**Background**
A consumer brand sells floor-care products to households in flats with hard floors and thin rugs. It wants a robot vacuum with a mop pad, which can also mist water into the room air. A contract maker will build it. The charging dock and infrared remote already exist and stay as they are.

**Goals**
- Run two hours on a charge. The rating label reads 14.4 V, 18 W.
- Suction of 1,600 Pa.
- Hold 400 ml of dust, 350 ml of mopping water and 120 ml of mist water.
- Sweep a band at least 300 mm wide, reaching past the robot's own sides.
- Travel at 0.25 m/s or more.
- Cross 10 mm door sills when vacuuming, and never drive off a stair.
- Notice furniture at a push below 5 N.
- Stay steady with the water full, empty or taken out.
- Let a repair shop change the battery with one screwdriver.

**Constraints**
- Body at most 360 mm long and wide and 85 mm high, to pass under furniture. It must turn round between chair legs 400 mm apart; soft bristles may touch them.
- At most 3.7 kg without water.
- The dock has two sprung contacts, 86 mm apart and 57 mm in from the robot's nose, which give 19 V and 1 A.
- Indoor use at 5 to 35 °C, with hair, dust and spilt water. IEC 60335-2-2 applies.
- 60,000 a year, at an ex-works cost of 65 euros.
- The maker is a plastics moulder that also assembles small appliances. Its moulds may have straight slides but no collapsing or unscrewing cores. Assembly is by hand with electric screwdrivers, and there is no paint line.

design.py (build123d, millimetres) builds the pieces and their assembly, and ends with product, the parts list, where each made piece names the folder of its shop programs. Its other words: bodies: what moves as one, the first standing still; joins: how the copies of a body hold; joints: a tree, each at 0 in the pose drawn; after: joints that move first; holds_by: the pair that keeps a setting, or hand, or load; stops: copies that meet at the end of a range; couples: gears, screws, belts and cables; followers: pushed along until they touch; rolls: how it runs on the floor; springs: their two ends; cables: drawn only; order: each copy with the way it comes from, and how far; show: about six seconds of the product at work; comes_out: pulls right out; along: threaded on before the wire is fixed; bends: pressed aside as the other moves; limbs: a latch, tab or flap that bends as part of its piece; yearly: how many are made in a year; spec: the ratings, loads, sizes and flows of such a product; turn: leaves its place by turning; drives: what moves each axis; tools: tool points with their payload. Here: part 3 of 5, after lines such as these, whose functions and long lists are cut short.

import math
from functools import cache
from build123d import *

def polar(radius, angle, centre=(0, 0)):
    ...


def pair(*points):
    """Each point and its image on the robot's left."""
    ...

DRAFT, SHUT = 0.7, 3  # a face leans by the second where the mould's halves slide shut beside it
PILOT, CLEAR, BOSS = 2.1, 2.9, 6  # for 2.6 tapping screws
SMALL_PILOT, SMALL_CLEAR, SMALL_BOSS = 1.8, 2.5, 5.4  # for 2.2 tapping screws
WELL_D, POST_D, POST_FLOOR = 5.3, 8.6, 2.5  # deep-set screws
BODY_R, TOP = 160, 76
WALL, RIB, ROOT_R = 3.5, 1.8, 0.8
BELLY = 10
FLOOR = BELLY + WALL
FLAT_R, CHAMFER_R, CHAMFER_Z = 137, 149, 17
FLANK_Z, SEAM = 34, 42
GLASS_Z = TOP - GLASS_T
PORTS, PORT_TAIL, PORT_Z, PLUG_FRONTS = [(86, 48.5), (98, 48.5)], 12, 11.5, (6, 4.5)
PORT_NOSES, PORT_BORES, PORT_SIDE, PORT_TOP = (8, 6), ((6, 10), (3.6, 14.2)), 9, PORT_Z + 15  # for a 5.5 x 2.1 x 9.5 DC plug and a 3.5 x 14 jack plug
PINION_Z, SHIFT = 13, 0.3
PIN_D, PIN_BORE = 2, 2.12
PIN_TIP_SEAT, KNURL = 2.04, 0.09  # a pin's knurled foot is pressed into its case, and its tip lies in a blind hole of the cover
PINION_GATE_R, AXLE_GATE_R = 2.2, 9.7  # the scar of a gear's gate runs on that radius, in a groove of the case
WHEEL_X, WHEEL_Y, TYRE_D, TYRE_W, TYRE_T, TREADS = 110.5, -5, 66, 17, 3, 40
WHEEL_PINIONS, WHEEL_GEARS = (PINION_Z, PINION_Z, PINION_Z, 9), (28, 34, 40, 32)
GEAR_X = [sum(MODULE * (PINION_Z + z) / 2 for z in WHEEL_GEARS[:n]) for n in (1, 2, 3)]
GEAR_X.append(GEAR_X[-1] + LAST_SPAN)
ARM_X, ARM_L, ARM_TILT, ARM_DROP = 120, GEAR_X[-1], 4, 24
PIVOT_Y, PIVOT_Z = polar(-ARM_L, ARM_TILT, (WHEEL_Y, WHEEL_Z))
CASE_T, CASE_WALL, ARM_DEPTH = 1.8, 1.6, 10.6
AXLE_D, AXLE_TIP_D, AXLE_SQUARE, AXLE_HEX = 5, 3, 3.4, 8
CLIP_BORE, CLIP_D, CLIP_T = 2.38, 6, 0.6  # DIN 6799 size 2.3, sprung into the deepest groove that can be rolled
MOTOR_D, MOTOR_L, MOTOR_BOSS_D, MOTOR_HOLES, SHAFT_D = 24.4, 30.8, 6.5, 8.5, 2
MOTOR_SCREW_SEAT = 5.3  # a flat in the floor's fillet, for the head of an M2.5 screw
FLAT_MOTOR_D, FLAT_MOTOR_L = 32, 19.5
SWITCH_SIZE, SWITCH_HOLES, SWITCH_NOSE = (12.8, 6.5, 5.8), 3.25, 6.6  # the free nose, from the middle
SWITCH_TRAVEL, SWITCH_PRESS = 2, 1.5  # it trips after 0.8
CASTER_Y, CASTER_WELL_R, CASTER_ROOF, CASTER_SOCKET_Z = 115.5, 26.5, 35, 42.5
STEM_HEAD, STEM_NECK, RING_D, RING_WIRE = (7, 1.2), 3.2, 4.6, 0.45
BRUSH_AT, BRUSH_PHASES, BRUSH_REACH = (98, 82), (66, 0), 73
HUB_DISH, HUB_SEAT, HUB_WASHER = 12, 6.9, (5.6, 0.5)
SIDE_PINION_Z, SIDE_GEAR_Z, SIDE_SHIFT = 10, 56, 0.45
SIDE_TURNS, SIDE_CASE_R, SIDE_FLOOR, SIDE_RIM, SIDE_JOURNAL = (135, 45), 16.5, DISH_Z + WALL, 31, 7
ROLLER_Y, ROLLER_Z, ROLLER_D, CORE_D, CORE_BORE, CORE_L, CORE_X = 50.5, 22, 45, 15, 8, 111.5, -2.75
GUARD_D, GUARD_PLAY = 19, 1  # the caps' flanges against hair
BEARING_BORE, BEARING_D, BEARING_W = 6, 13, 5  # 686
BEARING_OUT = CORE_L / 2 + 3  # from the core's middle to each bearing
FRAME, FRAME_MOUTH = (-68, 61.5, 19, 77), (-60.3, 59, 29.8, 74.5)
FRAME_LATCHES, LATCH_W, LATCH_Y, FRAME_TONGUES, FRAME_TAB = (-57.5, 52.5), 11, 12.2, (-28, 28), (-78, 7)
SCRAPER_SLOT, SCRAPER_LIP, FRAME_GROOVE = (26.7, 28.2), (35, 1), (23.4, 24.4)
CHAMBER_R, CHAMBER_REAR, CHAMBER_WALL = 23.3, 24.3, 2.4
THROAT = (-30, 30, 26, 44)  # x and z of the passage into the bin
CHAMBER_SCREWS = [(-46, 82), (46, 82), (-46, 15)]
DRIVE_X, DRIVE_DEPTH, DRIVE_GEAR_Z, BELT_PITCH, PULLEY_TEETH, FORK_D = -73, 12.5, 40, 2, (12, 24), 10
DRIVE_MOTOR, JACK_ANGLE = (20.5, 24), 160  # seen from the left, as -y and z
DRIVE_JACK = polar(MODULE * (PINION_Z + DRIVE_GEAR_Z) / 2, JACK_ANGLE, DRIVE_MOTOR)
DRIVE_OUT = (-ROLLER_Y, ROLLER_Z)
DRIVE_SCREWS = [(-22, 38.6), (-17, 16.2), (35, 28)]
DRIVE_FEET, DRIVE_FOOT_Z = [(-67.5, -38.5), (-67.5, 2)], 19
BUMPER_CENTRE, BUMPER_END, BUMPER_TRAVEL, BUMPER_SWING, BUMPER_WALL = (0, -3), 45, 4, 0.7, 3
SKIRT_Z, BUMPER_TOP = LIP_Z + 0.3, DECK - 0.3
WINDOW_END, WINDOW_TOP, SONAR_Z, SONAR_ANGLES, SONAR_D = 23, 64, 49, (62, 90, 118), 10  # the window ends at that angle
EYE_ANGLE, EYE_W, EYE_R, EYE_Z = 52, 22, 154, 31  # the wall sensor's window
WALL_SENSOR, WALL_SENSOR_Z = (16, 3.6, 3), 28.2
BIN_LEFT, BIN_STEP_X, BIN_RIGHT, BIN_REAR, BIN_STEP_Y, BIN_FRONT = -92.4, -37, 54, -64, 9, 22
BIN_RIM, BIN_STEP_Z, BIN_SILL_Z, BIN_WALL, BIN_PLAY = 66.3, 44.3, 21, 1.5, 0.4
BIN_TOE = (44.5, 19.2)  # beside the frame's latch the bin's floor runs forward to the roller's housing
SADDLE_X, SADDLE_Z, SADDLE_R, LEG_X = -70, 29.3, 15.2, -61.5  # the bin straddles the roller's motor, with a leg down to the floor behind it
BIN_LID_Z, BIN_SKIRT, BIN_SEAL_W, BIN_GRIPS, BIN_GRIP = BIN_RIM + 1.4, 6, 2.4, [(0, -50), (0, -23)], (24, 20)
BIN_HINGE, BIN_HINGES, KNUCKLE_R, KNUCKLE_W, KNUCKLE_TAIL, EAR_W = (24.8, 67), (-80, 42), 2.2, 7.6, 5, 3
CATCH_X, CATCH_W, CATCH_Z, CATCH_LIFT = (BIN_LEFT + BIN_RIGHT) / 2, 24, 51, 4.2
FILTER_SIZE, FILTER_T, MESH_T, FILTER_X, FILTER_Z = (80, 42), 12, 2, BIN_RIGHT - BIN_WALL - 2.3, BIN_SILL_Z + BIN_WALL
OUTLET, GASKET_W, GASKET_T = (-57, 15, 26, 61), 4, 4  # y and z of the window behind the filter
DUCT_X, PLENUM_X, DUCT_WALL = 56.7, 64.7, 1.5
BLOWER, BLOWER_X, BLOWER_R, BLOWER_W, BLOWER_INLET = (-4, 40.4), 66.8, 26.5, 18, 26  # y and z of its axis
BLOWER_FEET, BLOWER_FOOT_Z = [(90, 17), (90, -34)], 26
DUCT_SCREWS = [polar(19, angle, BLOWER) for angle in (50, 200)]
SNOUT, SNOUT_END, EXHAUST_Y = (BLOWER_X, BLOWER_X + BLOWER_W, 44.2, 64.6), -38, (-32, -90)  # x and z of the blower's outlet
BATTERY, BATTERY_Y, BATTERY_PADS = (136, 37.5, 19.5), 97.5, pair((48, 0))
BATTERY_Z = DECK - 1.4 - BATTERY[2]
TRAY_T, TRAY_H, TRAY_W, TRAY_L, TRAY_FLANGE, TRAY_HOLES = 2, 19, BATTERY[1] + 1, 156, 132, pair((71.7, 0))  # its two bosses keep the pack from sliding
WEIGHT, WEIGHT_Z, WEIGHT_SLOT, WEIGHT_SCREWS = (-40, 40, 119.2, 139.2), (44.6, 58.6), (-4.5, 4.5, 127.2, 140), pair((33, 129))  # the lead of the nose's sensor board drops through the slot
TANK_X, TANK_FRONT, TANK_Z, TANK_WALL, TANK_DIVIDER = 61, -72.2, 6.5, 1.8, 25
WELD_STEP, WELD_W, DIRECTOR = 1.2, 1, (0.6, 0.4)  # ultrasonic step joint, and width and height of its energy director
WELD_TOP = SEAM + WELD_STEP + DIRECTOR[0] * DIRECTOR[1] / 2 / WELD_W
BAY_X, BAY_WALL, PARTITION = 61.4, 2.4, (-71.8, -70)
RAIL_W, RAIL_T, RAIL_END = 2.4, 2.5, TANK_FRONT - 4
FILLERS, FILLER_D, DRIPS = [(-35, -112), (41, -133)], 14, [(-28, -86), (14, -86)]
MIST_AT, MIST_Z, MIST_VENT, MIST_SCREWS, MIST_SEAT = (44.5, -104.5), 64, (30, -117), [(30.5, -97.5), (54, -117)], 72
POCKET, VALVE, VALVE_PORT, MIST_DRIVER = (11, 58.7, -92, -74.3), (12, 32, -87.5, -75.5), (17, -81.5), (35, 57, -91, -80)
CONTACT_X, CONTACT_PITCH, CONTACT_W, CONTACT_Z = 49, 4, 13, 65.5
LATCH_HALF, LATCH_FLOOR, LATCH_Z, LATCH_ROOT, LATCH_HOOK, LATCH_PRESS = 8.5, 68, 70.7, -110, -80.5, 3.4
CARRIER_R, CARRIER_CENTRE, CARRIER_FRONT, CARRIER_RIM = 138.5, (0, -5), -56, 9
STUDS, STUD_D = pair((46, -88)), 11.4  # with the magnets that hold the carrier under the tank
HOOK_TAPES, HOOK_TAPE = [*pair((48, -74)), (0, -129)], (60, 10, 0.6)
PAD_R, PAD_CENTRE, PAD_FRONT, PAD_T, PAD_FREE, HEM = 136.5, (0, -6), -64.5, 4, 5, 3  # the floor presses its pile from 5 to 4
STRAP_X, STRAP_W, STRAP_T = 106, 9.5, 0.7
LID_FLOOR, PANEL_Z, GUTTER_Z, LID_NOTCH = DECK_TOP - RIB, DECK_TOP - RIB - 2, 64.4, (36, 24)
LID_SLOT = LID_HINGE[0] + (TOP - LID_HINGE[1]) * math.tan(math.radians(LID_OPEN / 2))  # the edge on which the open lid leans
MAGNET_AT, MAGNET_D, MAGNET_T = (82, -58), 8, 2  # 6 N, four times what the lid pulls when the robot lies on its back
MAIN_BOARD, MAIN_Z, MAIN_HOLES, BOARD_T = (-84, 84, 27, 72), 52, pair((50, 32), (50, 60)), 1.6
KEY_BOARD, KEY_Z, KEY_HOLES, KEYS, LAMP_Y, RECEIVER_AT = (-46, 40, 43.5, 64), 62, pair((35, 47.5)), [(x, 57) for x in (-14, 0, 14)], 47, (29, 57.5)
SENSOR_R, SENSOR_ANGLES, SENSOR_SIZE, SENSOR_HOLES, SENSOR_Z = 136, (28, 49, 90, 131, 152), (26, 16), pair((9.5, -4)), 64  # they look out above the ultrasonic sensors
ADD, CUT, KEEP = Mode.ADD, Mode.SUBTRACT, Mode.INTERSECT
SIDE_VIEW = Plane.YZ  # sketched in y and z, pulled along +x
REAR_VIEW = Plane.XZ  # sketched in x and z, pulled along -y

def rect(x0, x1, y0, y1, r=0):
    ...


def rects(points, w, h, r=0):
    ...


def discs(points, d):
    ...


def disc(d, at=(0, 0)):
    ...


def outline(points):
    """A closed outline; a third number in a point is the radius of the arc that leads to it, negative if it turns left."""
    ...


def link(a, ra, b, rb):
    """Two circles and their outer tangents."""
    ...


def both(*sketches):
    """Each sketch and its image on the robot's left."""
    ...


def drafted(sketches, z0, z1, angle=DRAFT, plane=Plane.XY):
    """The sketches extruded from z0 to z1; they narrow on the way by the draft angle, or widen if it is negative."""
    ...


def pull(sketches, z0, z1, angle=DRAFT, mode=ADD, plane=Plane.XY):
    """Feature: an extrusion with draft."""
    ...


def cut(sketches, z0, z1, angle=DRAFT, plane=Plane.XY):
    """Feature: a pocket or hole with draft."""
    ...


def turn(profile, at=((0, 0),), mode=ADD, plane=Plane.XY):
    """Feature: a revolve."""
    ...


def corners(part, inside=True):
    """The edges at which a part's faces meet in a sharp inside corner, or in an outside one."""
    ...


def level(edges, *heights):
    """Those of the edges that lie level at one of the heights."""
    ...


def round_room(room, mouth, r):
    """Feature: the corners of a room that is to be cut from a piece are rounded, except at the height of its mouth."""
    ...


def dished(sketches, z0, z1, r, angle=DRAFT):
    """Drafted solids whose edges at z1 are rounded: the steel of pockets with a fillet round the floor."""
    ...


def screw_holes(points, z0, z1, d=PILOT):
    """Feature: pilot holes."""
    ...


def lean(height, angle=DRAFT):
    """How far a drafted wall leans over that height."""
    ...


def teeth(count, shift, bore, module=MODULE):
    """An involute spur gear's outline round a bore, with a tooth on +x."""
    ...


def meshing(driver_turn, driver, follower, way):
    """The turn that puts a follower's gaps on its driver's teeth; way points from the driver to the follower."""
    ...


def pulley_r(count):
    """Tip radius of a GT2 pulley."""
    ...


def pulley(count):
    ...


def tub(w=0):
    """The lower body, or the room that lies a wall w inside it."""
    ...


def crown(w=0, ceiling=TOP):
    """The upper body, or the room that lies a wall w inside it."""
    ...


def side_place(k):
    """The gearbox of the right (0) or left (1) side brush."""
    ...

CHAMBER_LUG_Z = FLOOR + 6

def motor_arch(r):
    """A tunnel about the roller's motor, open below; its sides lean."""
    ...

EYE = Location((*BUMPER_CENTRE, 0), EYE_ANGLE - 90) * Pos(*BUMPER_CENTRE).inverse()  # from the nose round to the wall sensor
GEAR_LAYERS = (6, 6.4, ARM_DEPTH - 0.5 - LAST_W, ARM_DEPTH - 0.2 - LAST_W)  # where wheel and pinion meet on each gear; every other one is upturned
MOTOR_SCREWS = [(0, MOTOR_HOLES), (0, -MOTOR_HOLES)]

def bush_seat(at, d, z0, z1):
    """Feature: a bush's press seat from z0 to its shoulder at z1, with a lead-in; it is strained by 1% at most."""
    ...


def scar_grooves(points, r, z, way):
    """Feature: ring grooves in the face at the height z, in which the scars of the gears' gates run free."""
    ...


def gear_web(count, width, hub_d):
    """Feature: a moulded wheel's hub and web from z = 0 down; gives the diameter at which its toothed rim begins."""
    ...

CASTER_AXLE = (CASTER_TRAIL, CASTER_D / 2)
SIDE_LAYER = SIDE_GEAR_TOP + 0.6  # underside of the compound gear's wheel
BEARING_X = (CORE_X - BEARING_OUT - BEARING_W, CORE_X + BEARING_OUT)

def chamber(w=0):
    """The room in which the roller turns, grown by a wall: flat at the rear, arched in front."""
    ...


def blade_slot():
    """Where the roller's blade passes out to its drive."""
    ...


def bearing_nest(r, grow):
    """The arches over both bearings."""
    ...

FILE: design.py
def make_roller_housing():
    with BuildPart() as housing:
        add([chamber(CHAMBER_WALL), bearing_nest(BEARING_D / 2 + 2, 1.3)])
        pull(rect(FRAME[0] - 2, FRAME[1] + 1.7, FRAME[2] + 0.6, FRAME[3] + 1.5, 1), FLOOR, FLOOR + 2.4, 0)
        cut(rect(FRAME[0] - 3, FRAME[0] - 0.2, ROLLER_Y - 6, ROLLER_Y + 6), FLOOR, FLOOR + 2.4, 0)
        pull([rect(x - 7.5, x + 7.5, FRAME[3] - 3, FRAME[3] + 4.2) for x in FRAME_TONGUES], FLOOR, FLOOR + 4.8)  # pockets for the frame's tongues
        cut([rect(x - 5.5, x + 5.5, FRAME[3] - 5, FRAME[3] + 2.4) for x in FRAME_TONGUES], FLOOR, FLOOR + 2.8, 0)
        pull([discs(CHAMBER_SCREWS, BOSS + 4), *[rect(x - 1, x + 1, y, ROLLER_Y) for x, y in CHAMBER_SCREWS]], FLOOR, CHAMBER_LUG_Z + 2)  # caps over the base's bosses
        cut(discs(CHAMBER_SCREWS, BOSS + 0.4), FLOOR, CHAMBER_LUG_Z)
        pull(discs(MAIN_HOLES, BOSS), MAIN_Z, ROLLER_Z + 14, -DRAFT)
        add([chamber(), bearing_nest(BEARING_D / 2 + 0.03, 0), blade_slot()], mode=CUT)
        cut(rect(*THROAT, 3), -CHAMBER_REAR + 3, -CHAMBER_REAR - 5, 0, REAR_VIEW)
        cut(discs(CHAMBER_SCREWS, CLEAR), FLOOR, MAIN_Z, 0)
        screw_holes(MAIN_HOLES, MAIN_Z, ROLLER_Z + CHAMBER_R + 1, SMALL_PILOT)
    return housing.part


def latch_gap(x):
    """The inside of one of the frame's two U springs."""
    return drafted(rect(x - LATCH_W, x + LATCH_W, LATCH_Y + 1.3, FRAME[2] - 1.3), BELLY - 3, FLOOR + 5.3, 1)[0]


def make_roller_frame():
    with BuildPart() as frame:
        pull(rect(*FRAME, 0.8), FLOOR, BELLY, 1)
        pull(rect(FRAME_TAB[0], FRAME[0] + 1, ROLLER_Y - FRAME_TAB[1] / 2, ROLLER_Y + FRAME_TAB[1] / 2), BELLY, BELLY + 1.4, 0)
        cut([rect(*FRAME_MOUTH), rect(*FRAME_MOUTH[:2], *SCRAPER_SLOT)], FLOOR, BELLY, 0.5)
        cut(rect(*FRAME_MOUTH[:2], *FRAME_GROOVE), BELLY, BELLY + 0.5, 0)
        cut(disc(GUARD_D + 2 * GUARD_PLAY, (ROLLER_Y, ROLLER_Z)), FRAME_MOUTH[0] - GUARD_PLAY, CORE_X, 0, SIDE_VIEW)  # the drive cap's flange runs free of the mouth's edge
        # saddles that hold the bearings up, and the tongues that hook over the floor
        pull(rect(BEARING_X[1] + 1, FRAME[1] - 1, ROLLER_Y - 5.2, ROLLER_Y + 5.2), FLOOR, BELLY, 0.5)
        pull([rect(x + 1, x + 4, ROLLER_Y - 5.2, ROLLER_Y + 5.2) for x in BEARING_X], FLOOR, FLOOR + 4.2, 1)
        cut(disc(BEARING_D + 0.06, (ROLLER_Y, ROLLER_Z)), -80, 80, 0, SIDE_VIEW)
        pull([rect(x - 5, x + 5, FRAME[3] - 2, FRAME[3] + 1.8) for x in FRAME_TONGUES], FLOOR, FLOOR + 1.6, 0)
        for x in FRAME_LATCHES:
            body = rect(x - LATCH_W / 2, x + LATCH_W / 2, LATCH_Y, FRAME[2] + 0.3)
            pull(body, FLOOR, FLOOR + 6.6, SHUT)
            pull(body, FLOOR, BELLY - 2, 1)  # the free leg stands out for a finger
            cut(rect(x - LATCH_W, x + LATCH_W, FRAME[2] - 2, FRAME[2] + 1), BELLY - 2, BELLY, 0)
            pull(outline([(LATCH_Y + 0.5, FLOOR), (LATCH_Y - 0.7, FLOOR), (LATCH_Y - 0.7, FLOOR + 0.5), (LATCH_Y + 0.5, FLOOR + 3)]), x - 4, x + 4, 0, plane=SIDE_VIEW)
            add(latch_gap(x), mode=CUT)
    return frame.part


def scraper_section():
    (rear, front), (y, z) = SCRAPER_SLOT, SCRAPER_LIP
    return [(rear, FLOOR), (rear, BELLY), (rear - 0.4, BELLY), (rear - 0.4, BELLY - 1.8), (rear + 2, BELLY - 3.6), (rear + 2.6, BELLY - 3), (y - 3.6, z + 1.5), (y - 3, z + 2.1),
            (y - 1.2, z), (y, z), (y, z + 0.9), (front + 1.4, BELLY), (front, BELLY), (front, FLOOR)]


def make_scraper():
    with BuildPart() as scraper:
        pull(outline(scraper_section()), FRAME_MOUTH[0] + 0.1, FRAME_MOUTH[1] - 0.1, 0, plane=SIDE_VIEW)
    return scraper.part


DRIVE_PLANE = Plane((DRIVE_X, 0, 0), x_dir=(0, -1, 0), z_dir=(-1, 0, 0))
DRIVE_MOTOR_SCREWS = [polar(MOTOR_HOLES, JACK_ANGLE + way, DRIVE_MOTOR) for way in (90, -90)]
BELT_Z = (7, 11)


def drive_shape(inset=0):
    return [link(DRIVE_MOTOR, 13 - inset, DRIVE_JACK, 12.6 - inset), link(DRIVE_JACK, 12.5 - inset, DRIVE_OUT, 10.3 - inset)]

def make_roller_gear_case():
    with BuildPart() as case:
        pull([*drive_shape(), discs(DRIVE_SCREWS, SMALL_BOSS)], DRIVE_DEPTH, 0, 0.6)
        pull(rect(DRIVE_MOTOR[0], 4.2 - DRIVE_FEET[0][1], DRIVE_FOOT_Z - 0.15, DRIVE_FOOT_Z + 2.35), DRIVE_DEPTH, 0, 0.6)
        add(dished(drive_shape(1.5), DRIVE_DEPTH, CASE_T, CASE_WALL / 2, 0.6), mode=CUT)
        cut(discs(DRIVE_MOTOR_SCREWS, MOTOR_SCREW_SEAT), CASE_T + 1, CASE_T, 0)
        pull(discs(DRIVE_SCREWS, SMALL_BOSS - 0.6), DRIVE_DEPTH, CASE_T, -0.6)
        pull(disc(18.4, DRIVE_OUT), CASE_T, 5, 0)
        for x, y in DRIVE_FEET:  # slotted feet
            pull(rect(-y - 4, -y + 4, DRIVE_FOOT_Z, DRIVE_FOOT_Z + 2.2), 0, DRIVE_X - x - 3.2, 0.5)
            cut(rect(-y - 1.45, -y + 1.45, DRIVE_FOOT_Z - 1, DRIVE_FOOT_Z + 3), DRIVE_X - x - 4, DRIVE_X - x + 1.5, 0.5)
        bush_seat(DRIVE_OUT, 13, 5, 1)
        cut([disc(FORK_D + 0.8, DRIVE_OUT), disc(MOTOR_BOSS_D + 0.1, DRIVE_MOTOR), discs(DRIVE_MOTOR_SCREWS, 2.7), disc(PIN_D, DRIVE_JACK)], 0, CASE_T, 0)
        screw_holes(DRIVE_SCREWS, DRIVE_DEPTH, CASE_T, SMALL_PILOT)
    return case.part


def make_roller_gear_cover():
    face = DRIVE_DEPTH + CASE_T
    with BuildPart() as cover:
        pull([*drive_shape(), discs(DRIVE_SCREWS, SMALL_BOSS)], DRIVE_DEPTH, face, 1)
        pull(disc(9.2, DRIVE_OUT), face, DRIVE_DEPTH + 5.3, 3)
        bush_seat(DRIVE_OUT, 6, DRIVE_DEPTH, DRIVE_DEPTH + 4)
        pull(disc(4.6, DRIVE_JACK), face, face + 1, 5)
        scar_grooves([DRIVE_JACK], PINION_GATE_R, DRIVE_DEPTH, 1)
        cut([disc(PIN_TIP_SEAT, DRIVE_JACK), discs(DRIVE_SCREWS, SMALL_CLEAR)], DRIVE_DEPTH, face, 0)
    return cover.part


def make_jack_gear():
    with BuildPart() as gear:  # spur wheel and GT2 pulley in one
        rim = gear_web(DRIVE_GEAR_Z, 4, 5)
        pull(disc(10), 0, BELT_Z[0] - 6.3, 0)
        pull(pulley(PULLEY_TEETH[0]), 0, DRIVE_DEPTH - 6.2, 0)
        cut(disc(PIN_BORE), -5, 8, 0)
        pull(teeth(DRIVE_GEAR_Z, -SHIFT, rim), 0, -3.8, 0)
    return gear.part


def make_roller_pulley():
    flange, r = BELT_Z[1] + 0.3, AXLE_TIP_D / 2 - 0.04
    with BuildPart() as part:  # GT2 pulley with the fork that takes the roller's blade
        turn([(0, -4.4), (FORK_D / 2 - 0.5, -4.4), (FORK_D / 2 - 0.12, -4), (FORK_D / 2 - 0.04, 5.2), (0, 5.2)])
        pull(pulley(PULLEY_TEETH[1]), 5.2, flange, 0)
        turn([(0, flange), (8.2, flange), (8.2, DRIVE_DEPTH - 0.2), (r, DRIVE_DEPTH - 0.2), (r, DRIVE_DEPTH + 3.3), (r - 0.3, DRIVE_DEPTH + 3.6), (0, DRIVE_DEPTH + 3.6)])
        turn([(1.8, DRIVE_DEPTH), (1.9, 7), (5.1, 7), (5.2, DRIVE_DEPTH)], mode=CUT)
        cut(rect(-1.55, 1.55, -6, 6), -4.4, 0.2, 0.5)
        cut(rect(-1.45, 1.45, -3.2, 3.2), 0, 5.2, 0.5)
    return part.part


def make_belt():
    small, large = map(pulley_r, PULLEY_TEETH)
    with BuildPart() as belt:
        pull(link(DRIVE_JACK, small + 0.65, DRIVE_OUT, large + 0.65), *BELT_Z, 0)
        cut(link(DRIVE_JACK, small + 0.02, DRIVE_OUT, large + 0.02), *BELT_Z, 0)
    return belt.part


# ---------------------------------------------------------------- bin and air path
def bin_outline(left, front, grow=0):
    return rect(left - grow, BIN_RIGHT + grow, BIN_REAR - grow, front + grow, 4 + grow)


def bin_floor(w):
    """The bin's floor, which gives way to the frame's latch, or the room a wall w inside it."""
    toe_x, toe_y = BIN_TOE
    with BuildSketch() as plan:
        add(outline([(BIN_STEP_X, BIN_REAR), (BIN_RIGHT, BIN_REAR), (BIN_RIGHT, BIN_STEP_Y), (toe_x, BIN_STEP_Y), (toe_x, toe_y), (BIN_STEP_X, toe_y)]))
        fillet(plan.vertices(), 4)
        if w:
            offset(amount=-w)
    return plan.sketch


def bin_step(plan, z, w):
    """One block of the bin, from its rim down to z, or the room a wall w inside it."""
    with BuildPart() as step:
        pull(plan, BIN_RIM, z + w, 0.5)
        underside = step.faces().sort_by(Axis.Z)[0]
        if not w:  # it rides over the gaskets and the switch on these edges
            chamfer(underside.edges(), *((1.6, 4) if z == FLOOR else (1.4, 1.4)), reference=underside)
        elif z == FLOOR:
            chamfer(underside.edges(), 1, 2.5, reference=underside)
        else:
            fillet(underside.edges(), BIN_WALL / 2)
    return step.part


def bin_body(w=0):
    """The bin, stepped over the roller's drive and the frame's latch, or the room a wall w inside it."""
    step = lambda left, front, z: bin_step(bin_outline(left, front, -w), z, w)
    with BuildPart() as body:
        add([step(SADDLE_X, BIN_FRONT, SADDLE_Z), step(LEG_X, -DRIVE_MOTOR[0], FLOOR)])
        add(motor_arch(SADDLE_R + w), mode=CUT)
        add([step(BIN_LEFT, BIN_FRONT, BIN_STEP_Z), step(BIN_STEP_X, BIN_FRONT, BIN_SILL_Z), bin_step(bin_floor(w), FLOOR, w)])
        if w:
            round_room(body.part, BIN_RIM, BIN_WALL / 2)
        else:
            fillet(level(corners(body.part), BIN_SILL_Z), BIN_WALL / 2)
            fillet(level(corners(body.part), BIN_STEP_Z, SADDLE_Z), BIN_WALL / 3)  # these clear the shelves of the bin's well and its hood over the motor
            fillet([edge for edge in corners(body.part) if edge.length > 5], BIN_WALL / 3)
    return body.part


FILTER_Y, MESH_X = (BIN_REAR + BIN_FRONT) / 2, FILTER_X - FILTER_T - MESH_T


def hinge_bores(d):
    """The holes of the bin lid's two pins, from the ends of the bin."""
    reach = KNUCKLE_W / 2 + EAR_W + 0.5
    return [drafted(disc(d, BIN_HINGE), x - side * reach, x + side * 50, 0, SIDE_VIEW)[0] for x, side in zip(BIN_HINGES, (-1, 1))]


def make_bin():
    (y, z), r = BIN_HINGE, KNUCKLE_R
    ear = outline([(BIN_FRONT - 1, z - 8), (BIN_FRONT - 0.1, z - 8), (CHAMBER_REAR - 0.5, z - r - 0.6), (y, z - r), (y + r, z, -r), (y - r, z, -r), (y - r, BIN_RIM), (BIN_FRONT - 1, BIN_RIM)])
    with BuildPart() as part:
        add(bin_body())
        add(bin_body(BIN_WALL), mode=CUT)
        with BuildPart(mode=CUT):  # the sill's corner stays square where the filter's gasket seats
            pull(bin_outline(BIN_STEP_X, BIN_FRONT, -BIN_WALL), BIN_RIM, FILTER_Z, 0.5)
            pull(rect(FILTER_X, BIN_RIGHT, 0, BIN_FRONT), FILTER_Z, FILTER_Z + BIN_WALL, 0, KEEP)
        with BuildPart(mode=ADD):  # the filter stands on two ribs and the sill, between two more at its ends, and its gasket presses it against two guides
            for x, reach in ((MESH_X - 1.7, 5.5), (FILTER_X - 5, 2.3)):
                pull([rect(x, x + 1.4, wall, wall + way * reach) for wall, way in ((BIN_REAR, 1), (BIN_FRONT, -1))], BIN_LID_Z - BIN_SKIRT - 4, FLOOR, -0.5)
            pull([rect(MESH_X, BIN_RIGHT, rib - 0.7, rib + 0.7) for rib in (BIN_REAR + 12, FILTER_Y)], FILTER_Z, FLOOR, -0.5)
            add(bin_body(BIN_WALL / 2), mode=KEEP)
        # a rib beside the inlet and a band above it keep the wall against its gasket
        pull(rect(BIN_STEP_X - 1.9, BIN_STEP_X - 0.5, BIN_FRONT - 5.5, BIN_FRONT - 1), BIN_LID_Z - BIN_SKIRT - 4, SADDLE_Z + 1, -0.5)
        pull(rect(BIN_HINGES[0] + KNUCKLE_W / 2 + EAR_W / 2, BIN_HINGES[1] - KNUCKLE_W / 2 - EAR_W / 2, BIN_FRONT - 1, BIN_FRONT + 1), BIN_RIM, THROAT[3] + GASKET_W + 0.6, 0.5)
        roots = [edge for edge in corners(part.part) if edge.length > 10 and edge.center().X < BIN_RIGHT - 2.5]
        fillet([edge for edge in roots if abs(edge.center().X - MESH_X) > 0.5 or edge.center().Y < FILTER_Y], 0.6)  # the front guide's root stays square where the screen seats
        pull(rect(CATCH_X - CATCH_W / 2 + 4, CATCH_X + CATCH_W / 2 - 4, BIN_REAR - 1.1, BIN_REAR + 1), BIN_RIM, CATCH_Z, 0.5)
        for x in BIN_HINGES:
            for side in (1, -1):
                pull(ear, x + side * (KNUCKLE_W / 2 + 0.2), x + side * (KNUCKLE_W / 2 + 0.2 + EAR_W), 0, plane=SIDE_VIEW)
        add(hinge_bores(PIN_D + 0.03), mode=CUT)
        cut(rect(*THROAT, 3), -BIN_FRONT - 1, -BIN_FRONT + 4, 0, REAR_VIEW)
        cut(rect(*OUTLET, 3), BIN_RIGHT + 1, BIN_RIGHT - BIN_WALL - 0.6, 0, SIDE_VIEW)
    return part.part


def bin_mouth(inset):
    """The mouth of the dirty room, up to the filter."""
    gap = BIN_SEAL_W + inset
    return rect(BIN_LEFT + gap, MESH_X - 1.2 - inset, BIN_REAR + gap, BIN_FRONT - gap, max(4 - gap, 1))


def catch_section(back=1.55):
    """The sprung loop at the rear of the bin's lid, whose end stands off the wall as a finger tab; y and z."""
    inside = [(BIN_REAR - 0.05, BIN_LID_Z), (BIN_REAR - 0.25, CATCH_Z - 3), (BIN_REAR - 2.4, CATCH_Z - 6.5)]
    return outline([*inside, *[(y - back, z) for y, z in inside[::-1]]])


def catch_window():
    """The loop's opening, which runs out through the lid's top."""
    return drafted(rect(CATCH_X - CATCH_W / 2 + 3.7, CATCH_X + CATCH_W / 2 - 3.7, BIN_REAR - 3, BIN_REAR - 0.2), CATCH_Z, TOP, -SHUT)


def catch_taper():
    """The loop's width, which narrows towards its end."""
    return drafted(rects([(CATCH_X, BIN_REAR)], CATCH_W + 1, 80), BIN_LID_Z + BIN_WALL, FLOOR, SHUT)[0]


def make_bin_lid():
    (y, z), r, (w, depth), top = BIN_HINGE, KNUCKLE_R, BIN_GRIP, BIN_LID_Z + BIN_WALL
    knuckle = outline([(BIN_FRONT - 1, BIN_LID_Z), (y - r, BIN_LID_Z), (y - r, z), (y, z - r, -r), (y + KNUCKLE_TAIL, z - r), (y + KNUCKLE_TAIL, BIN_LID_Z), (y + 1, top), (BIN_FRONT - 1, top)])
    with BuildPart() as lid:
        pull(bin_outline(BIN_LEFT, BIN_FRONT), BIN_LID_Z, top, 0)
        pull(bin_mouth(0.1), BIN_LID_Z, BIN_LID_Z - BIN_SKIRT, 0.5)
        cut(bin_mouth(1.6), BIN_LID_Z, BIN_LID_Z - BIN_SKIRT, -0.5)
        pull(rects(BIN_GRIPS, w + 2 * BIN_WALL, depth + 2 * BIN_WALL, 4 + BIN_WALL), BIN_LID_Z, BIN_LID_Z - 10, 2)  # a pinch grip; the rear well lets a finger under the robot's lid
        cut(rects(BIN_GRIPS, w, depth, 4), top, top - 10, 2)
        fillet(level(corners(lid.part), BIN_LID_Z, top - 10), ROOT_R)
        with BuildPart(mode=ADD):  # it springs 0.75 over the bin's lug, so that the bin can be lifted by its lid
            pull(catch_section(), CATCH_X - CATCH_W, CATCH_X + CATCH_W, 0, plane=SIDE_VIEW)
            pull(rect(CATCH_X - CATCH_W, CATCH_X + CATCH_W, BIN_REAR - 1.6, BIN_REAR + 1), BIN_LID_Z, top, 0)
            add(catch_taper(), mode=KEEP)
        add(catch_window(), mode=CUT)
        for x in BIN_HINGES:
            pull(knuckle, x - KNUCKLE_W / 2, x + KNUCKLE_W / 2, 0, plane=SIDE_VIEW)
        add(hinge_bores(PIN_D + 0.2), mode=CUT)
    return lid.part


def make_bin_gasket():
    with BuildPart() as gasket:  # seals the rim
        pull(bin_outline(BIN_LEFT, BIN_FRONT), 0, 2, 0)
        cut(bin_outline(BIN_LEFT, BIN_FRONT, -BIN_SEAL_W), 0, 2, 0)
    return gasket.part


FLAP_SIZE = (THROAT[1] - THROAT[0] + 5, THROAT[3] - THROAT[2] + 8)
THROAT_Z = (THROAT[2] + THROAT[3]) / 2


def make_bin_flap():
    with BuildPart() as flap:
        pull(rects([(0, 0)], *FLAP_SIZE, 2), 0, 0.5, 0)
    return flap.part


def make_inlet_gasket():
    w, h = THROAT[1] - THROAT[0], THROAT[3] - THROAT[2]
    with BuildPart() as gasket:
        pull(rects([(0, 0)], w + 2 * GASKET_W, h + 2 * GASKET_W, 4), 0, GASKET_T, 0)
        cut(rects([(0, 0)], w, h, 3), 0, GASKET_T, 0)
    return gasket.part


def grown(sizes, by, r=0):
    x0, x1, y0, y1 = sizes
    return rect(x0 - by, x1 + by, y0 - by, y1 + by, r)


def make_outlet_gasket():
    with BuildPart() as gasket:
        pull(grown(OUTLET, GASKET_W, 3 + GASKET_W), 0, GASKET_T, 0)
        cut(rect(*OUTLET, 3), 0, GASKET_T, 0)
    return gasket.part


def make_filter_gasket():
    w, h = FILTER_SIZE
    with BuildPart() as gasket:  # on the filter's frame; the bin's wall squeezes it by 30%
        pull(rects([(FILTER_Y, FILTER_Z + h / 2)], w - 1, h, 3), 0, 3, 0)
        cut(rect(*OUTLET, 3), 0, 3, 0)
    return gasket.part


def make_duct():
    """The right wall of the bin's well, with a shallow box from the bin's window to the blower; it is built in y and z."""
    floor = PLENUM_X - DUCT_WALL
    with BuildPart() as duct:
        pull(rect(PARTITION[1] + 0.5, CHAMBER_REAR - 0.8, BIN_SILL_Z, PANEL_Z - 0.3, 1), DUCT_X, DUCT_X + RIB, 0)
        cut([rect(PARTITION[0], BIN_REAR - 2, CONTACT_Z - 2, TOP, 1), rect(BIN_FRONT - 0.2, LID_SLOT, GUTTER_Z - RIB - 0.3, TOP, 1)], DUCT_X, DUCT_X + RIB, 0)  # for the tank's lead and the gutter
        pull(grown(OUTLET, DUCT_WALL, 3 + DUCT_WALL), DUCT_X + RIB, PLENUM_X, 1)
        pull(discs(DUCT_SCREWS, 4.6), PLENUM_X, BLOWER_X, 0)
        cut(rect(*OUTLET, 3), DUCT_X, floor, 1)
        fillet(level(corners(duct.part), DUCT_X + RIB, floor), DUCT_WALL / 2)
        cut([disc(BLOWER_INLET, BLOWER), discs(DUCT_SCREWS, SMALL_CLEAR)], floor, BLOWER_X, 0)
    return duct.part


def make_blower_gasket():
    with BuildPart() as gasket:
        pull(disc(BLOWER_INLET + 6), 0, 3, 0)
        cut(disc(BLOWER_INLET), 0, 3, 0)
    return gasket.part


def make_exhaust_duct():
    """From the blower's snout through the bulkhead; it is built in x and z."""
    start, end = (-y for y in EXHAUST_Y)
    with BuildPart() as duct:
        pull(grown(SNOUT, 0.05 + DUCT_WALL, 1 + DUCT_WALL), start, end, -0.55)
        cut(grown(SNOUT, 0.05, 1), start, end, -0.55)
    return duct.part


# ---------------------------------------------------------------- battery
def make_battery_tray():
    """A steel channel that is screwed up under the deck. It shields the cells from the caster's stem, and helps them to keep the nose down."""
    half, t = TRAY_W / 2, TRAY_T
    section = outline([(-half - t, TRAY_H), (-half - t, 2 * t), (t - half, 0, -2 * t), (half - t, 0), (half + t, 2 * t, -2 * t), (half + t, TRAY_H),
                       (half, TRAY_H), (half, 2 * t), (half - t, t, t), (t - half, t), (-half, 2 * t, t), (-half, TRAY_H)])
    with BuildPart() as tray:
        pull(section, -TRAY_FLANGE / 2, TRAY_FLANGE / 2, 0, plane=SIDE_VIEW)
        pull(rects([(0, 0)], TRAY_L, TRAY_W - 4 * t), 0, t, 0)
        fillet(tray.edges().filter_by(Axis.Z).sort_by_distance((0, 0, 0))[:4], t / 2)
        cut(discs(TRAY_HOLES, CLEAR + 0.1), 0, t, 0)
    return tray.part


def make_nose_weight():
    """A steel block that hangs under the deck and keeps the nose down when the tank is full."""
    low, high = WEIGHT_Z
    with BuildPart() as weight:
        pull(rect(*WEIGHT, 1), low, high, 0)
        cut([rect(*WEIGHT_SLOT), discs(WEIGHT_SCREWS, CLEAR)], low, high, 0)
        cut(discs(WEIGHT_SCREWS, WELL_D), low, high - POST_FLOOR, 0)
    return weight.part


def make_battery_pad():
    with BuildPart() as pad:
        pull(rects([(0, 0)], 30, 18, 2), 0, 2, 0)
    return pad.part


# ---------------------------------------------------------------- tank and mop
def tank_plan(w=0):
    return rect(-TANK_X + w, TANK_X - w, -200, TANK_FRONT - w, 3.5 - w)


@cache
def tank_lower(w=0):
    with BuildPart() as body:
        add(tub(w))
        turn([(0, TANK_Z + w), (FLAT_R - 3 - w, TANK_Z + w), (FLAT_R - 2 - w, BELLY + w + 0.5), (0, BELLY + w + 0.5)])
        pull(tank_plan(w), SEAM, TANK_Z, 0.5, KEEP)
    return body.part


@cache
def tank_upper(w=0):
    """The upper half with the latch's channel and the wells of plugs and atomiser, or the two rooms a wall w inside it."""
    with BuildPart() as body:
        add(crown(w, TOP - w))
        pull(tank_plan(w), SEAM, TOP, 0.5, KEEP)
        add(dished(rect(-LATCH_HALF - 0.5 - w, LATCH_HALF + 0.5 + w, -200, 0), TOP, LATCH_FLOOR - w, TANK_WALL / 2 + w, 1), mode=CUT)
        cut(discs(FILLERS, FILLER_D + 8 + 2 * w), TOP, TOP - 2.5 - w, 1)
        well, *pockets = mist_outline(w)
        cut(pockets, TOP, MIST_Z - w, 1)
        if w:
            add(divider(TOP), mode=CUT)
            round_room(body.part, SEAM, w / 2)
        cut(well, TOP, MIST_Z - w, 1)
        cut(mist_ears(3.9 + w), TOP, MIST_SEAT - w, 1)
    return body.part


def mist_outline(grow=0, front=0):
    """The atomiser's well, the pocket of its driver and of the air valve, and the slot of the contacts."""
    x, y = MIST_AT
    return [disc(23 + 2 * grow, MIST_AT), grown(POCKET, grow, 2 + grow), rect(x - 4 - grow, x + 4 + grow, y, POCKET[2] + 1),
            rect(CONTACT_X - CONTACT_W / 2 - 0.4 - grow, CONTACT_X + CONTACT_W / 2 + 0.4 + grow, POCKET[3] - 1, front)]


def mist_ears(r):
    return [link(at, r, ((at[0] + MIST_AT[0]) / 2, (at[1] + MIST_AT[1]) / 2), r) for at in MIST_SCREWS]


def divider(z):
    """The wall between mop water and mist water, from the seam to the height z."""
    return drafted(rect(TANK_DIVIDER - TANK_WALL / 2, TANK_DIVIDER + TANK_WALL / 2, -BODY_R, 0), SEAM, z, -0.5)


def seam_band(outer, inner):
    """A band along the weld seam, between two depths into the tank's wall, and likewise along the divider."""
    with BuildSketch() as band:
        for inset, mode in ((outer, ADD), (inner, CUT)):
            with BuildSketch(mode=mode):
                add(tank_plan(inset))
                add(disc(2 * (BODY_R - inset)), mode=KEEP)
                if mode == CUT:
                    add(rect(TANK_DIVIDER - TANK_WALL / 2 + outer, TANK_DIVIDER - TANK_WALL / 2 + inner, -200, 0), mode=CUT)
    return band.sketch


def make_tank_bottom(welded=True):
    """As moulded, its step carries the energy director; welding melts that into a layer between the halves."""
    (wide, high), middle = DIRECTOR, TANK_WALL - WELD_W / 2
    with BuildPart() as tank:
        add(tank_lower())
        with BuildPart(mode=ADD):
            pull(both(rect(TANK_X - 1, TANK_X + RAIL_W, -BODY_R, RAIL_END)), SEAM, SEAM - RAIL_T, 0)
            add(tub(), mode=KEEP)
        with BuildPart(mode=CUT) as room:
            add(tank_lower(TANK_WALL))
            add(divider(0), mode=CUT)
            round_room(room.part, SEAM, TANK_WALL / 2)
        pull(seam_band(TANK_WALL - WELD_W, TANK_WALL), SEAM, WELD_TOP if welded else SEAM + WELD_STEP, 0)
        if not welded:
            pull(seam_band(middle - wide / 2, middle + wide / 2), SEAM + WELD_STEP, SEAM + WELD_STEP + high, 33)
        pull([disc(11.6, MIST_AT), discs(DRIPS, 9.6), discs(STUDS, STUD_D + 4)], TANK_Z + 1, TANK_Z + 4.5, 1)
        pull(discs(STUDS, MAGNET_D + 3.6), TANK_Z + 4, CARRIER_RIM + MAGNET_T + TANK_WALL, 1)
        cut(disc(8.2, MIST_AT), TANK_Z + 5, TANK_Z + TANK_WALL, 0)
        cut(discs(DRIPS, 6), TANK_Z + 5, TANK_Z, 0.5)
        cut(discs(STUDS, STUD_D + 0.4), TANK_Z, CARRIER_RIM + 0.1, 2)
        cut(discs(STUDS, MAGNET_D + 0.1), CARRIER_RIM, CARRIER_RIM + MAGNET_T, 0)
    return tank.part


def make_tank_top():
    with BuildPart() as tank:
        add(tank_upper())
        add(tank_upper(TANK_WALL), mode=CUT)
        with BuildPart():  # blind bosses for the screws of the atomiser's cap
            pull(mist_ears(SMALL_BOSS / 2), MIST_SEAT, MIST_SEAT - 7)
            cut(mist_outline(TANK_WALL / 2), TOP, MIST_Z, 0)
        screw_holes(MIST_SCREWS, MIST_SEAT, MIST_SEAT - 5.4, SMALL_PILOT)
        cut(seam_band(TANK_WALL - WELD_W - 0.1, TANK_WALL + 0.6), SEAM, WELD_TOP, 0)  # the gap beside the step traps the flash
        cut([discs(FILLERS, FILLER_D), disc(8.4, MIST_AT), disc(3.1, VALVE_PORT)], TOP, MIST_Z - 3, 0)
        cut(disc(1, MIST_VENT), TOP, TOP - TANK_WALL, 0)  # only the mist chamber is vented
        pull(rect(-LATCH_HALF + 2.05, LATCH_HALF - 2.05, LATCH_ROOT - 4.2, LATCH_ROOT - 2.05, 1), LATCH_FLOOR, LATCH_FLOOR + 1.5)  # locates the latch for welding
    return tank.part


def make_tank_latch():
    low, high = LATCH_Z, LATCH_Z + 2
    with BuildPart() as latch:
        pull(rect(-LATCH_HALF, LATCH_HALF, -BODY_R - 2, LATCH_HOOK + 5, 1), low, high, 0)
        pull(rect(-LATCH_HALF + 0.5, LATCH_HALF - 0.5, -BODY_R + 2, LATCH_ROOT, 1), low, LATCH_FLOOR, 0)
        cut(rect(-LATCH_HALF + 2, LATCH_HALF - 2, -BODY_R + 4, LATCH_ROOT - 2, 1), LATCH_FLOOR, low, 0)
        pull(rect(-7, 7, LATCH_HOOK - 21, LATCH_HOOK - 6, 3), high, TOP - 0.4, 3)
        cut(rect(-5, 5, LATCH_HOOK - 19, LATCH_HOOK - 8, 1.5), low, TOP - 2.4, 3)
        pull(outline([(LATCH_HOOK, high), (LATCH_HOOK + 4, high), (LATCH_HOOK + 0.7, high + 1.5), (LATCH_HOOK, high + 1.5)]), -5, 5, 0, plane=SIDE_VIEW)
    return latch.part


def make_filler_plug():
    r = FILLER_D / 2
    with BuildPart() as plug:  # airtight, so that no water leaves the tank until the valve lets air in
        under = -2.5 - TANK_WALL  # a bead snaps under the tank's wall
        turn([(0, 0), (r + 3.7, 0), (r + 3.7, -2.5), (r + 0.3, -2.5), (r + 0.3, under), (r + 0.7, under - 0.5), (r - 0.6, -7), (r - 2, -7), (r - 2.1, -2.2), (0, -2.2)])
        cut(rect(-3, 3, r + 2, r + 6, 1), -3, 1, 0)
    return plug.part


def make_mist_cap():
    with BuildPart() as cap:
        pull(mist_outline(-0.1, TANK_FRONT - 0.6), TOP, TOP - 2, 1)
        turn([(0, TOP - 1), (8, TOP - 1), (7.9, MIST_Z + 2.6), (0, MIST_Z + 2.6)], [MIST_AT])
        pull(mist_ears(3.7), TOP, MIST_SEAT, 1)
        turn([(0, TOP), (6.2, TOP), (5.8, MIST_Z + 2.6), (0, MIST_Z + 2.6)], [MIST_AT], CUT)
        cut(discs(MIST_SCREWS, 4.6), TOP, TOP - 2.1, 1)
        cut(discs(MIST_SCREWS, SMALL_CLEAR), MIST_SEAT, TOP, 0)
    return cap.part


def segment(r, centre, front):
    """The part of a circle that lies behind y = front."""
    with BuildSketch() as sketch:
        add(disc(2 * r, centre))
        add(rect(-200, 200, -200, front), mode=KEEP)
        fillet(sketch.vertices().group_by(Axis.Y)[-1], 2)
    return sketch.sketch


def carrier_body(w=0):
    """The carrier with its front ramp, or what lies a wall w inside it."""
    with BuildPart() as body:
        pull(segment(CARRIER_R - w, CARRIER_CENTRE, CARRIER_FRONT - w), CARRIER_RIM, PAD_T + w, 3)
        cut(outline([(PAD_FRONT - 2, PAD_T - 0.8 + w), (CARRIER_FRONT + 1, PAD_T - 0.8 + w), (CARRIER_FRONT + 1, PAD_T + 3 + w)]), -BODY_R, BODY_R, 0, SIDE_VIEW)
    return body.part


def make_mop_carrier():
    with BuildPart() as carrier:
        add(carrier_body())
        add(carrier_body(TANK_Z - PAD_T), mode=CUT)
        with BuildPart(mode=ADD):  # ribs that locate the tank and stiffen the wings
            pull(both(rect(TANK_X - 0.1, TANK_X + 1.4, -BODY_R, 0), rect(86, 87.4, -BODY_R, 0), rect(TANK_X + 1, BODY_R, -86, -84.6)), TANK_Z - 0.5, CARRIER_RIM - 0.1, 0)
            add(carrier_body(1), mode=KEEP)
        pull(discs(STUDS, STUD_D), TANK_Z, CARRIER_RIM, 2)  # they take the pad's drag
        cut(discs(STUDS, MAGNET_D + 0.1), CARRIER_RIM, CARRIER_RIM - MAGNET_T, 0)
        cut(discs(DRIPS, 9), 0, CARRIER_RIM, 0)
        cut(rects(HOOK_TAPES, HOOK_TAPE[0] + 0.6, HOOK_TAPE[1] + 0.6, 0.5), PAD_T, PAD_T + HOOK_TAPE[2], 0)
    return carrier.part


def make_mop_pad():
    with BuildPart() as pad:
        pull(segment(PAD_R - HEM, PAD_CENTRE, PAD_FRONT - HEM), 0, PAD_FREE, 0)
    return pad.part


def make_pad_binding():
    with BuildPart() as binding:
        pull(segment(PAD_R, PAD_CENTRE, PAD_FRONT), STRAP_T + 0.1, PAD_T, 0)
        cut(segment(PAD_R - HEM, PAD_CENTRE, PAD_FRONT - HEM), 0, PAD_T, 0)
    return binding.part


def strap(side):
    """An elastic loop from the pad's front edge, over the carrier's wing, to its round edge."""
    with BuildPart() as loop:
        for grow, mode in ((STRAP_T, ADD), (0, CUT)):
            with BuildPart(mode=mode):
                pull(disc(2 * (CARRIER_R + grow), CARRIER_CENTRE), STRAP_T + 0.1 - grow, CARRIER_RIM + grow, 0)
                low = STRAP_T + 0.1 - grow
                pull(outline([(-BODY_R, low), (PAD_FRONT + 0.4 * grow, low), (CARRIER_FRONT + grow, PAD_T + 2 - 0.5 * grow), (CARRIER_FRONT + grow, 12), (-BODY_R, 12)]), -BODY_R, BODY_R, 0, KEEP, SIDE_VIEW)
        cut(segment(PAD_R - HEM, PAD_CENTRE, PAD_FRONT - HEM), -1, PAD_T, 0)
        pull(rect(side * (STRAP_X - STRAP_W / 2), side * (STRAP_X + STRAP_W / 2), -BODY_R, 0), -1, 12, 0, KEEP)
    return loop.part


# ---------------------------------------------------------------- boards
def board(size, holes, d):
    with BuildPart() as part:
        pull(rect(*size, 2), 0, BOARD_T, 0)
        cut(discs(holes, d), 0, BOARD_T, 0)
    return part.part


SENSOR_BOARD = (-SENSOR_SIZE[0] / 2, SENSOR_SIZE[0] / 2, -SENSOR_SIZE[1] / 2, SENSOR_SIZE[1] / 2)


def make_main_board():
    return board(MAIN_BOARD, MAIN_HOLES, 2.9)


def make_key_board():
    return board(KEY_BOARD, KEY_HOLES, 2.5)


def make_sensor_board():
    return board(SENSOR_BOARD, SENSOR_HOLES, 2.5)


# ---------------------------------------------------------------- bought parts
def screw(d, length, head, high, point):
    """A pan head screw with a cross recess."""
    tip = [(0, -length), (0.1 * d, -length), (d / 2, -length + 0.8 * d)] if point else [(0, -length), (0.38 * d, -length), (d / 2, -length + 0.12 * d)]
    with BuildPart() as part:
        turn([*tip, (d / 2, 0), (head / 2, 0), (head / 2, 0.55 * high), (0.32 * head, high), (0, high)])
        cut([rect(-0.5 * d, 0.5 * d, -0.12 * d, 0.12 * d), rect(-0.12 * d, 0.12 * d, -0.5 * d, 0.5 * d)], high, 0.4 * high, 0)
    return part.part


def sleeve(bore, d, length):
    """A bush, washer, ring or grommet."""
    with BuildPart() as part:
        turn([(bore / 2, 0), (d / 2, 0), (d / 2, length), (bore / 2, length)])
    return part.part


def dowel(d, length):
    with BuildPart() as part:
        turn([(0, 0), (0.4 * d, 0), (d / 2, 0.1 * d), (d / 2, length - 0.1 * d), (0.4 * d, length), (0, length)])
    return part.part


def knurled_pin(d, length):
    r, band = d / 2, (d + KNURL) / 2
    with BuildPart() as part:
        turn([(0, 0), (r - 0.2, 0), (band, 0.25), (band, 1.6), (r, 1.7), (r, length - 0.2), (r - 0.2, length), (0, length)])
    return part.part


def round_bar(d, length):
    with BuildPart() as part:
        pull(disc(d), 0, length, 0)
    return part.part


def make_clip():
    with BuildPart() as clip:
        add(sleeve(CLIP_BORE, CLIP_D, CLIP_T))
        cut(outline([(0, 0.97), (0, -0.97), (-4, -1.4), (-4, 1.4)]), 0, 1, 0)
    return clip.part


def make_grip_ring():
    with BuildPart() as ring:
        add(sleeve(RING_D - 2 * RING_WIRE, RING_D, RING_WIRE))
        cut(rect(0, RING_D, -0.8, 0.8), 0, 1, 0)
    return ring.part


def make_drip_valve():
    """A grommet that is pushed in from below; its barb lies on the boss."""
    with BuildPart() as valve:
        turn([(0.5, -2.4), (4.3, -2.4), (4.3, 0), (3.3, 0), (3.3, 4.5), (3.7, 4.5), (2.6, 6), (0.5, 6)])
    return valve.part


CONTACT_FACE = TANK_FRONT - 0.2
CONTACTS = [(CONTACT_X + k * CONTACT_PITCH, CONTACT_Z) for k in (-1, 0, 1)]  # air valve, 5 V, mist driver


def make_pad_block():
    with BuildPart() as block:
        pull(rects([(CONTACT_X, CONTACT_FACE - 2.2)], CONTACT_W, 4), MIST_Z, MIST_Z + 4.8, 0)
        pull(rects(CONTACTS, 2.8, 2.4), -CONTACT_FACE, 5 - CONTACT_FACE, 0, plane=REAR_VIEW)
    return block.part


def make_pogo_block():
    with BuildPart() as block:
        pull(rects([(CONTACT_X, CONTACT_FACE + 3.3)], CONTACT_W, 5), PANEL_Z - 4, PANEL_Z, 0)
        pull(discs(CONTACTS, 1.3), -CONTACT_FACE, -2 - CONTACT_FACE, 0, plane=REAR_VIEW)
    return block.part


def make_air_valve():
    with BuildPart() as valve:  # its spigot reaches into the mop chamber
        pull(rect(*VALVE, 1), MIST_Z, MIST_Z + 9.5, 0)
        pull(disc(3, VALVE_PORT), MIST_Z, MIST_Z - 4, 0)
        cut(disc(1.4, VALVE_PORT), MIST_Z - 4, MIST_Z + 3, 0)
    return valve.part


def make_hook_tape():
    w, depth, t = HOOK_TAPE
    with BuildPart() as tape:
        pull(rects([(0, 0)], w, depth), 0, t, 0)
    return tape.part


def make_mist_driver():
    with BuildPart() as driver:
        pull(rect(*MIST_DRIVER, 1), MIST_Z, MIST_Z + 9.5, 0)
    return driver.part


def make_square_washer():
    side, t = HUB_WASHER
    with BuildPart() as washer:
        pull(rects([(0, 0)], side, side, 0.4), 0, t, 0)
        cut(disc(2.4), 0, t, 0)
    return washer.part


def make_pinion():
    with BuildPart() as part:
        pull(teeth(PINION_Z, SHIFT, SHAFT_D - 0.08), 0, 4, 0)
    return part.part


def motor_can(d, length, thread, encoder=False):
    """A brushed motor's can below z = 0, with its two terminals, or with a Hall board and its socket."""
    with BuildPart() as can:
        turn([(0, 1.6), (MOTOR_BOSS_D / 2, 1.6), (MOTOR_BOSS_D / 2, 0), (d / 2 - 0.6, 0), (d / 2, -0.6), (d / 2, -length), (3.2, -length), (3.2, -length - 1.5), (0, -length - 1.5)])
        pull(rects([(0, 8), (0, -8)], 2, 0.5), -length, -length - 2.4, 0)
        if encoder:
            pull(disc(20), -length - 1.4, -length - 2.6, 0)
            pull(rect(-9.5, -6, -5, 5), -length - 2.6, -length - 6, 0)
        cut(discs(MOTOR_SCREWS, thread), 0, -4, 0)
        cut(disc(SHAFT_D + 0.06), 2, -length - 4, 0)
    return can.part


def motor_rotor(length, reach, encoder=False):
    with BuildPart() as rotor:
        pull(disc(SHAFT_D), reach, -length - (5 if encoder else 1), 0)
        if encoder:
            pull(disc(10), -length - 3.2, -length - 5.4, 0)
    return rotor.part


def make_side_rotor():
    """The shaft, with the brass pinion that the motor's maker fits."""
    reach = SIDE_RIM + CASE_T - SIDE_LAYER
    with BuildPart() as rotor:
        add(motor_rotor(FLAT_MOTOR_L, reach))
        pull(teeth(SIDE_PINION_Z, SIDE_SHIFT, SHAFT_D - 0.5), reach, reach - 4, 0)
    return rotor.part


def make_blower():
    """Scroll and stator, about its own axis; the inlet faces -z and the snout -x."""
    r, w, level = BLOWER_R, BLOWER_W, Plane((0, BLOWER_FOOT_Z - BLOWER[1], 0), x_dir=(0, 0, 1), z_dir=(0, 1, 0))
    snout, end = (SNOUT[2] - BLOWER[1], SNOUT[3] - BLOWER[1], 0, w), SNOUT_END - BLOWER[0]
    feet = [(x - BLOWER_X, y - BLOWER[0]) for x, y in BLOWER_FEET]
    with BuildPart() as blower:
        pull(disc(2 * r), 0, w, 0)
        pull(rect(*snout, 1), end, 0, 0, plane=SIDE_VIEW)
        pull(disc(28), w, w + 6, 0)
        pull([link(foot, 3.6, (w - 4, math.copysign(18, foot[1])), 3.6) for foot in feet], 0, 2, 0, plane=level)
        cut(discs(feet, CLEAR), 0, 2, 0, level)
        cut(disc(2 * r - 3), 4.5, w - 1.5, 0)
        cut(rect(snout[0] + 1.5, snout[1] - 1.5, 4.5, w - 1.5), end, 0, 0, SIDE_VIEW)
        cut([disc(BLOWER_INLET), discs([(y - BLOWER[0], z - BLOWER[1]) for y, z in DUCT_SCREWS], SMALL_PILOT)], 0, 5, 0)
        cut(disc(3.06), w - 2, w + 5, 0)
    return blower.part


def make_impeller():
    back = BLOWER_W - 3.2
    with BuildPart() as impeller:
        pull(disc(46), back, back + 1.2, 0)
        pull([Rot(0, 0, 40 * k) * Pos(12, 0) * Rot(0, 0, 50) * rect(0, 13, -0.4, 0.4) for k in range(9)], 5.2, back, 0)
        pull(disc(3), back, BLOWER_W + 4.8, 0)
    return impeller.part


def make_battery():
    """Four 18650 cells in two rows of two, end to end, with their protection board, in a sleeve."""
    length, w, h = BATTERY
    with BuildPart() as pack:
        pull(rect(-w / 2, w / 2, 0, h, 9), -length / 2, length / 2, 0, plane=SIDE_VIEW)
    return pack.part

def make_micro_switch():
    """It lies on its side, with the plunger toward +y."""
    w, d, h = SWITCH_SIZE
    with BuildPart() as switch:
        pull(rects([(0, 0)], w, d), 0, h, 0)
        pull([rect(x - 0.4, x + 0.4, -d / 2 - 3, 0) for x in (-5, 0, 5)], 2.6, 3.2, 0)
        cut(rect(-1.25, 1.25, -1.5, d), 0.65, h - 0.65, 0)
        cut(discs(pair((SWITCH_HOLES, 0)), 2.3), 0, h, 0)
    return switch.part


def make_plunger():
    h, tail = SWITCH_SIZE[2], SWITCH_TRAVEL - 1.5
    with BuildPart() as plunger:
        pull(outline([(tail, 0.7), (SWITCH_NOSE - 1.6, 0.7), (SWITCH_NOSE, h / 2 - 0.2), (SWITCH_NOSE, h / 2 + 0.2), (SWITCH_NOSE - 1.6, h - 0.7), (tail, h - 0.7)]), -1.2, 1.2, 0, plane=SIDE_VIEW)
    return plunger.part


def make_light_barrier():
    with BuildPart() as barrier:
        pull(rects([(0, 0)], 12, 6), 0, 12, 0)
        pull(link((0, -6.5), 3, (0, -1), 3), 0, 2, 0)
        cut(rect(-1.6, 1.6, -4, 4), 3, 13, 0)
        cut(disc(SMALL_CLEAR, (0, -6.5)), 0, 3, 0)
    return barrier.part


def make_rocker():
    with BuildPart() as rocker:
        pull(rects([(0, 0)], 21, 15, 1), 0, 2, 0)
        pull(rects([(0, 0)], 19, 12.7), 0, -11, 0)
        pull(rects(pair((3.5, 0)), 0.8, 4.8), -11, -17.1, 0)
        pull(outline([(-8.3, 2), (8.3, 2), (8.3, 5.1), (0, 3.4), (-8.3, 3)]), -5, 5, 0, plane=REAR_VIEW)
    return rocker.part


def socket(k):
    """The charging socket (0) or the service socket (1), with its mouth on z = 0."""
    (bore, depth), shoulder, top = PORT_BORES[k], FLOOR - PORT_Z, PORT_TOP - PORT_Z
    with BuildPart() as part:
        pull(disc(PORT_NOSES[k]), 0, shoulder, 0)
        pull(rects([(0, 0)], PORT_SIDE, PORT_SIDE), shoulder, top, 0)
        pull(rects(pair((2.8, 0)), 0.4, 2.4), top, top + 4.5, 0)
        cut(disc(bore), 0, depth, 0)
        if bore > 5:
            pull(disc(2), depth, 1, 0)
    return part.part


def make_sonar():
    with BuildPart() as sonar:
        pull(disc(SONAR_D), 0, -6, 0)
        pull(rects([(0, 0)], 12, 13, 1), -3.4, -9, 0)
    return sonar.part


def make_touch_spring():
    """A coil that widens at the top, where it lies against the glass."""
    h = GLASS_Z - KEY_Z - BOARD_T
    with BuildPart() as spring:
        turn([(1.5, 0), (2, 0), (2, h - 0.5), (5, h - 0.5), (5, h), (1.5, h)])
    return spring.part


def reflex_sensor(w, depth, h):
    """A lamp and an eye side by side, which look along -z."""
    with BuildPart() as sensor:
        pull(rects([(0, 0)], w, depth, 0.6), 0, h, 0)
        cut(discs(pair((5, 0)), 2.6), 0, 1.5, 0)
    return sensor.part


def cassette(t, windows, bar):
    """A framed filter that stands across the bin; one face shows the pleats or the mesh's panes."""
    w, h = FILTER_SIZE
    pitch = (w - 8) / windows
    with BuildPart() as part:
        pull(rect(-w / 2, w / 2, 0, h, 1.5), 0, t, 0)
        panes = rects([((k - (windows - 1) / 2) * pitch, h / 2) for k in range(windows)], pitch - bar, h - 7)
        cut(panes, t, 0.6 * t, 0)
    return part.part


# ---------------------------------------------------------------- places
SIDES = (1, -1)  # right, left
FLIP = Rot(180, 0, 0)
ARMS = [Plane((side * ARM_X, PIVOT_Y, PIVOT_Z), x_dir=(0, *polar(1, ARM_TILT)), z_dir=(side, 0, 0)).location for side in SIDES]
GEAR_TURNS = [0]
for pinion, count in zip(WHEEL_PINIONS, WHEEL_GEARS):
    GEAR_TURNS.append(meshing(GEAR_TURNS[-1], pinion, count, 0))
GEARS = [Location((x, 0, GEAR_LAYERS[k]), GEAR_TURNS[k + 1]) * Rot(180 * (k % 2), 0, 0) for k, x in enumerate(GEAR_X)]
AXLE = Location((ARM_L, 0, 0), GEAR_TURNS[-1])
WHEEL = AXLE * Pos(0, 0, WHEEL_X - ARM_X)
CASTER = Pos(0, CASTER_Y, 0)
CASTER_WHEEL = CASTER * Location((0, *CASTER_AXLE), (0, 90, 0))
SIDE_BOXES = [side_place(0), side_place(1)]
BRUSHES = [Location((x, y, 0), phase) for (x, y), phase in zip(pair(BRUSH_AT), BRUSH_PHASES)]
SIDE_GEAR_TURNS = [meshing(phase - box, SIDE_GEAR_Z, SIDE_PINION_Z, 0) for phase, box in zip(BRUSH_PHASES, SIDE_TURNS)]
SIDE_MOTOR = Pos(0, 0, SIDE_RIM + CASE_T) * FLIP
ROLLER = Plane((CORE_X, ROLLER_Y, ROLLER_Z), x_dir=(0, 1, 0), z_dir=(1, 0, 0)).location
ROLLER_BEARINGS = [ROLLER * Pos(0, 0, z) for z in (-BEARING_OUT - BEARING_W, BEARING_OUT)]
DRIVE = DRIVE_PLANE.location
ROLLER_MOTOR = DRIVE * Location((*DRIVE_MOTOR, 0), JACK_ANGLE)
REAR = REAR_VIEW.location
SIDE = SIDE_VIEW.location
FAN = SIDE * Pos(*BLOWER, BLOWER_X)
TRAY = Pos(0, BATTERY_Y, BATTERY_Z - TRAY_T)
WALL_EYE = EYE * Location((0, BUMPER_CENTRE[1] + EYE_R + 0.05 + lean(WALL_SENSOR_Z - SKIRT_Z, SHUT), WALL_SENSOR_Z), (90 - SHUT, 0, 0))
FLAP_Y = BIN_FRONT - BIN_WALL - lean(BIN_RIM - THROAT_Z - 2, 0.5)
FILTERS = Plane((FILTER_X, FILTER_Y, FILTER_Z), x_dir=(0, -1, 0), z_dir=(-1, 0, 0)).location
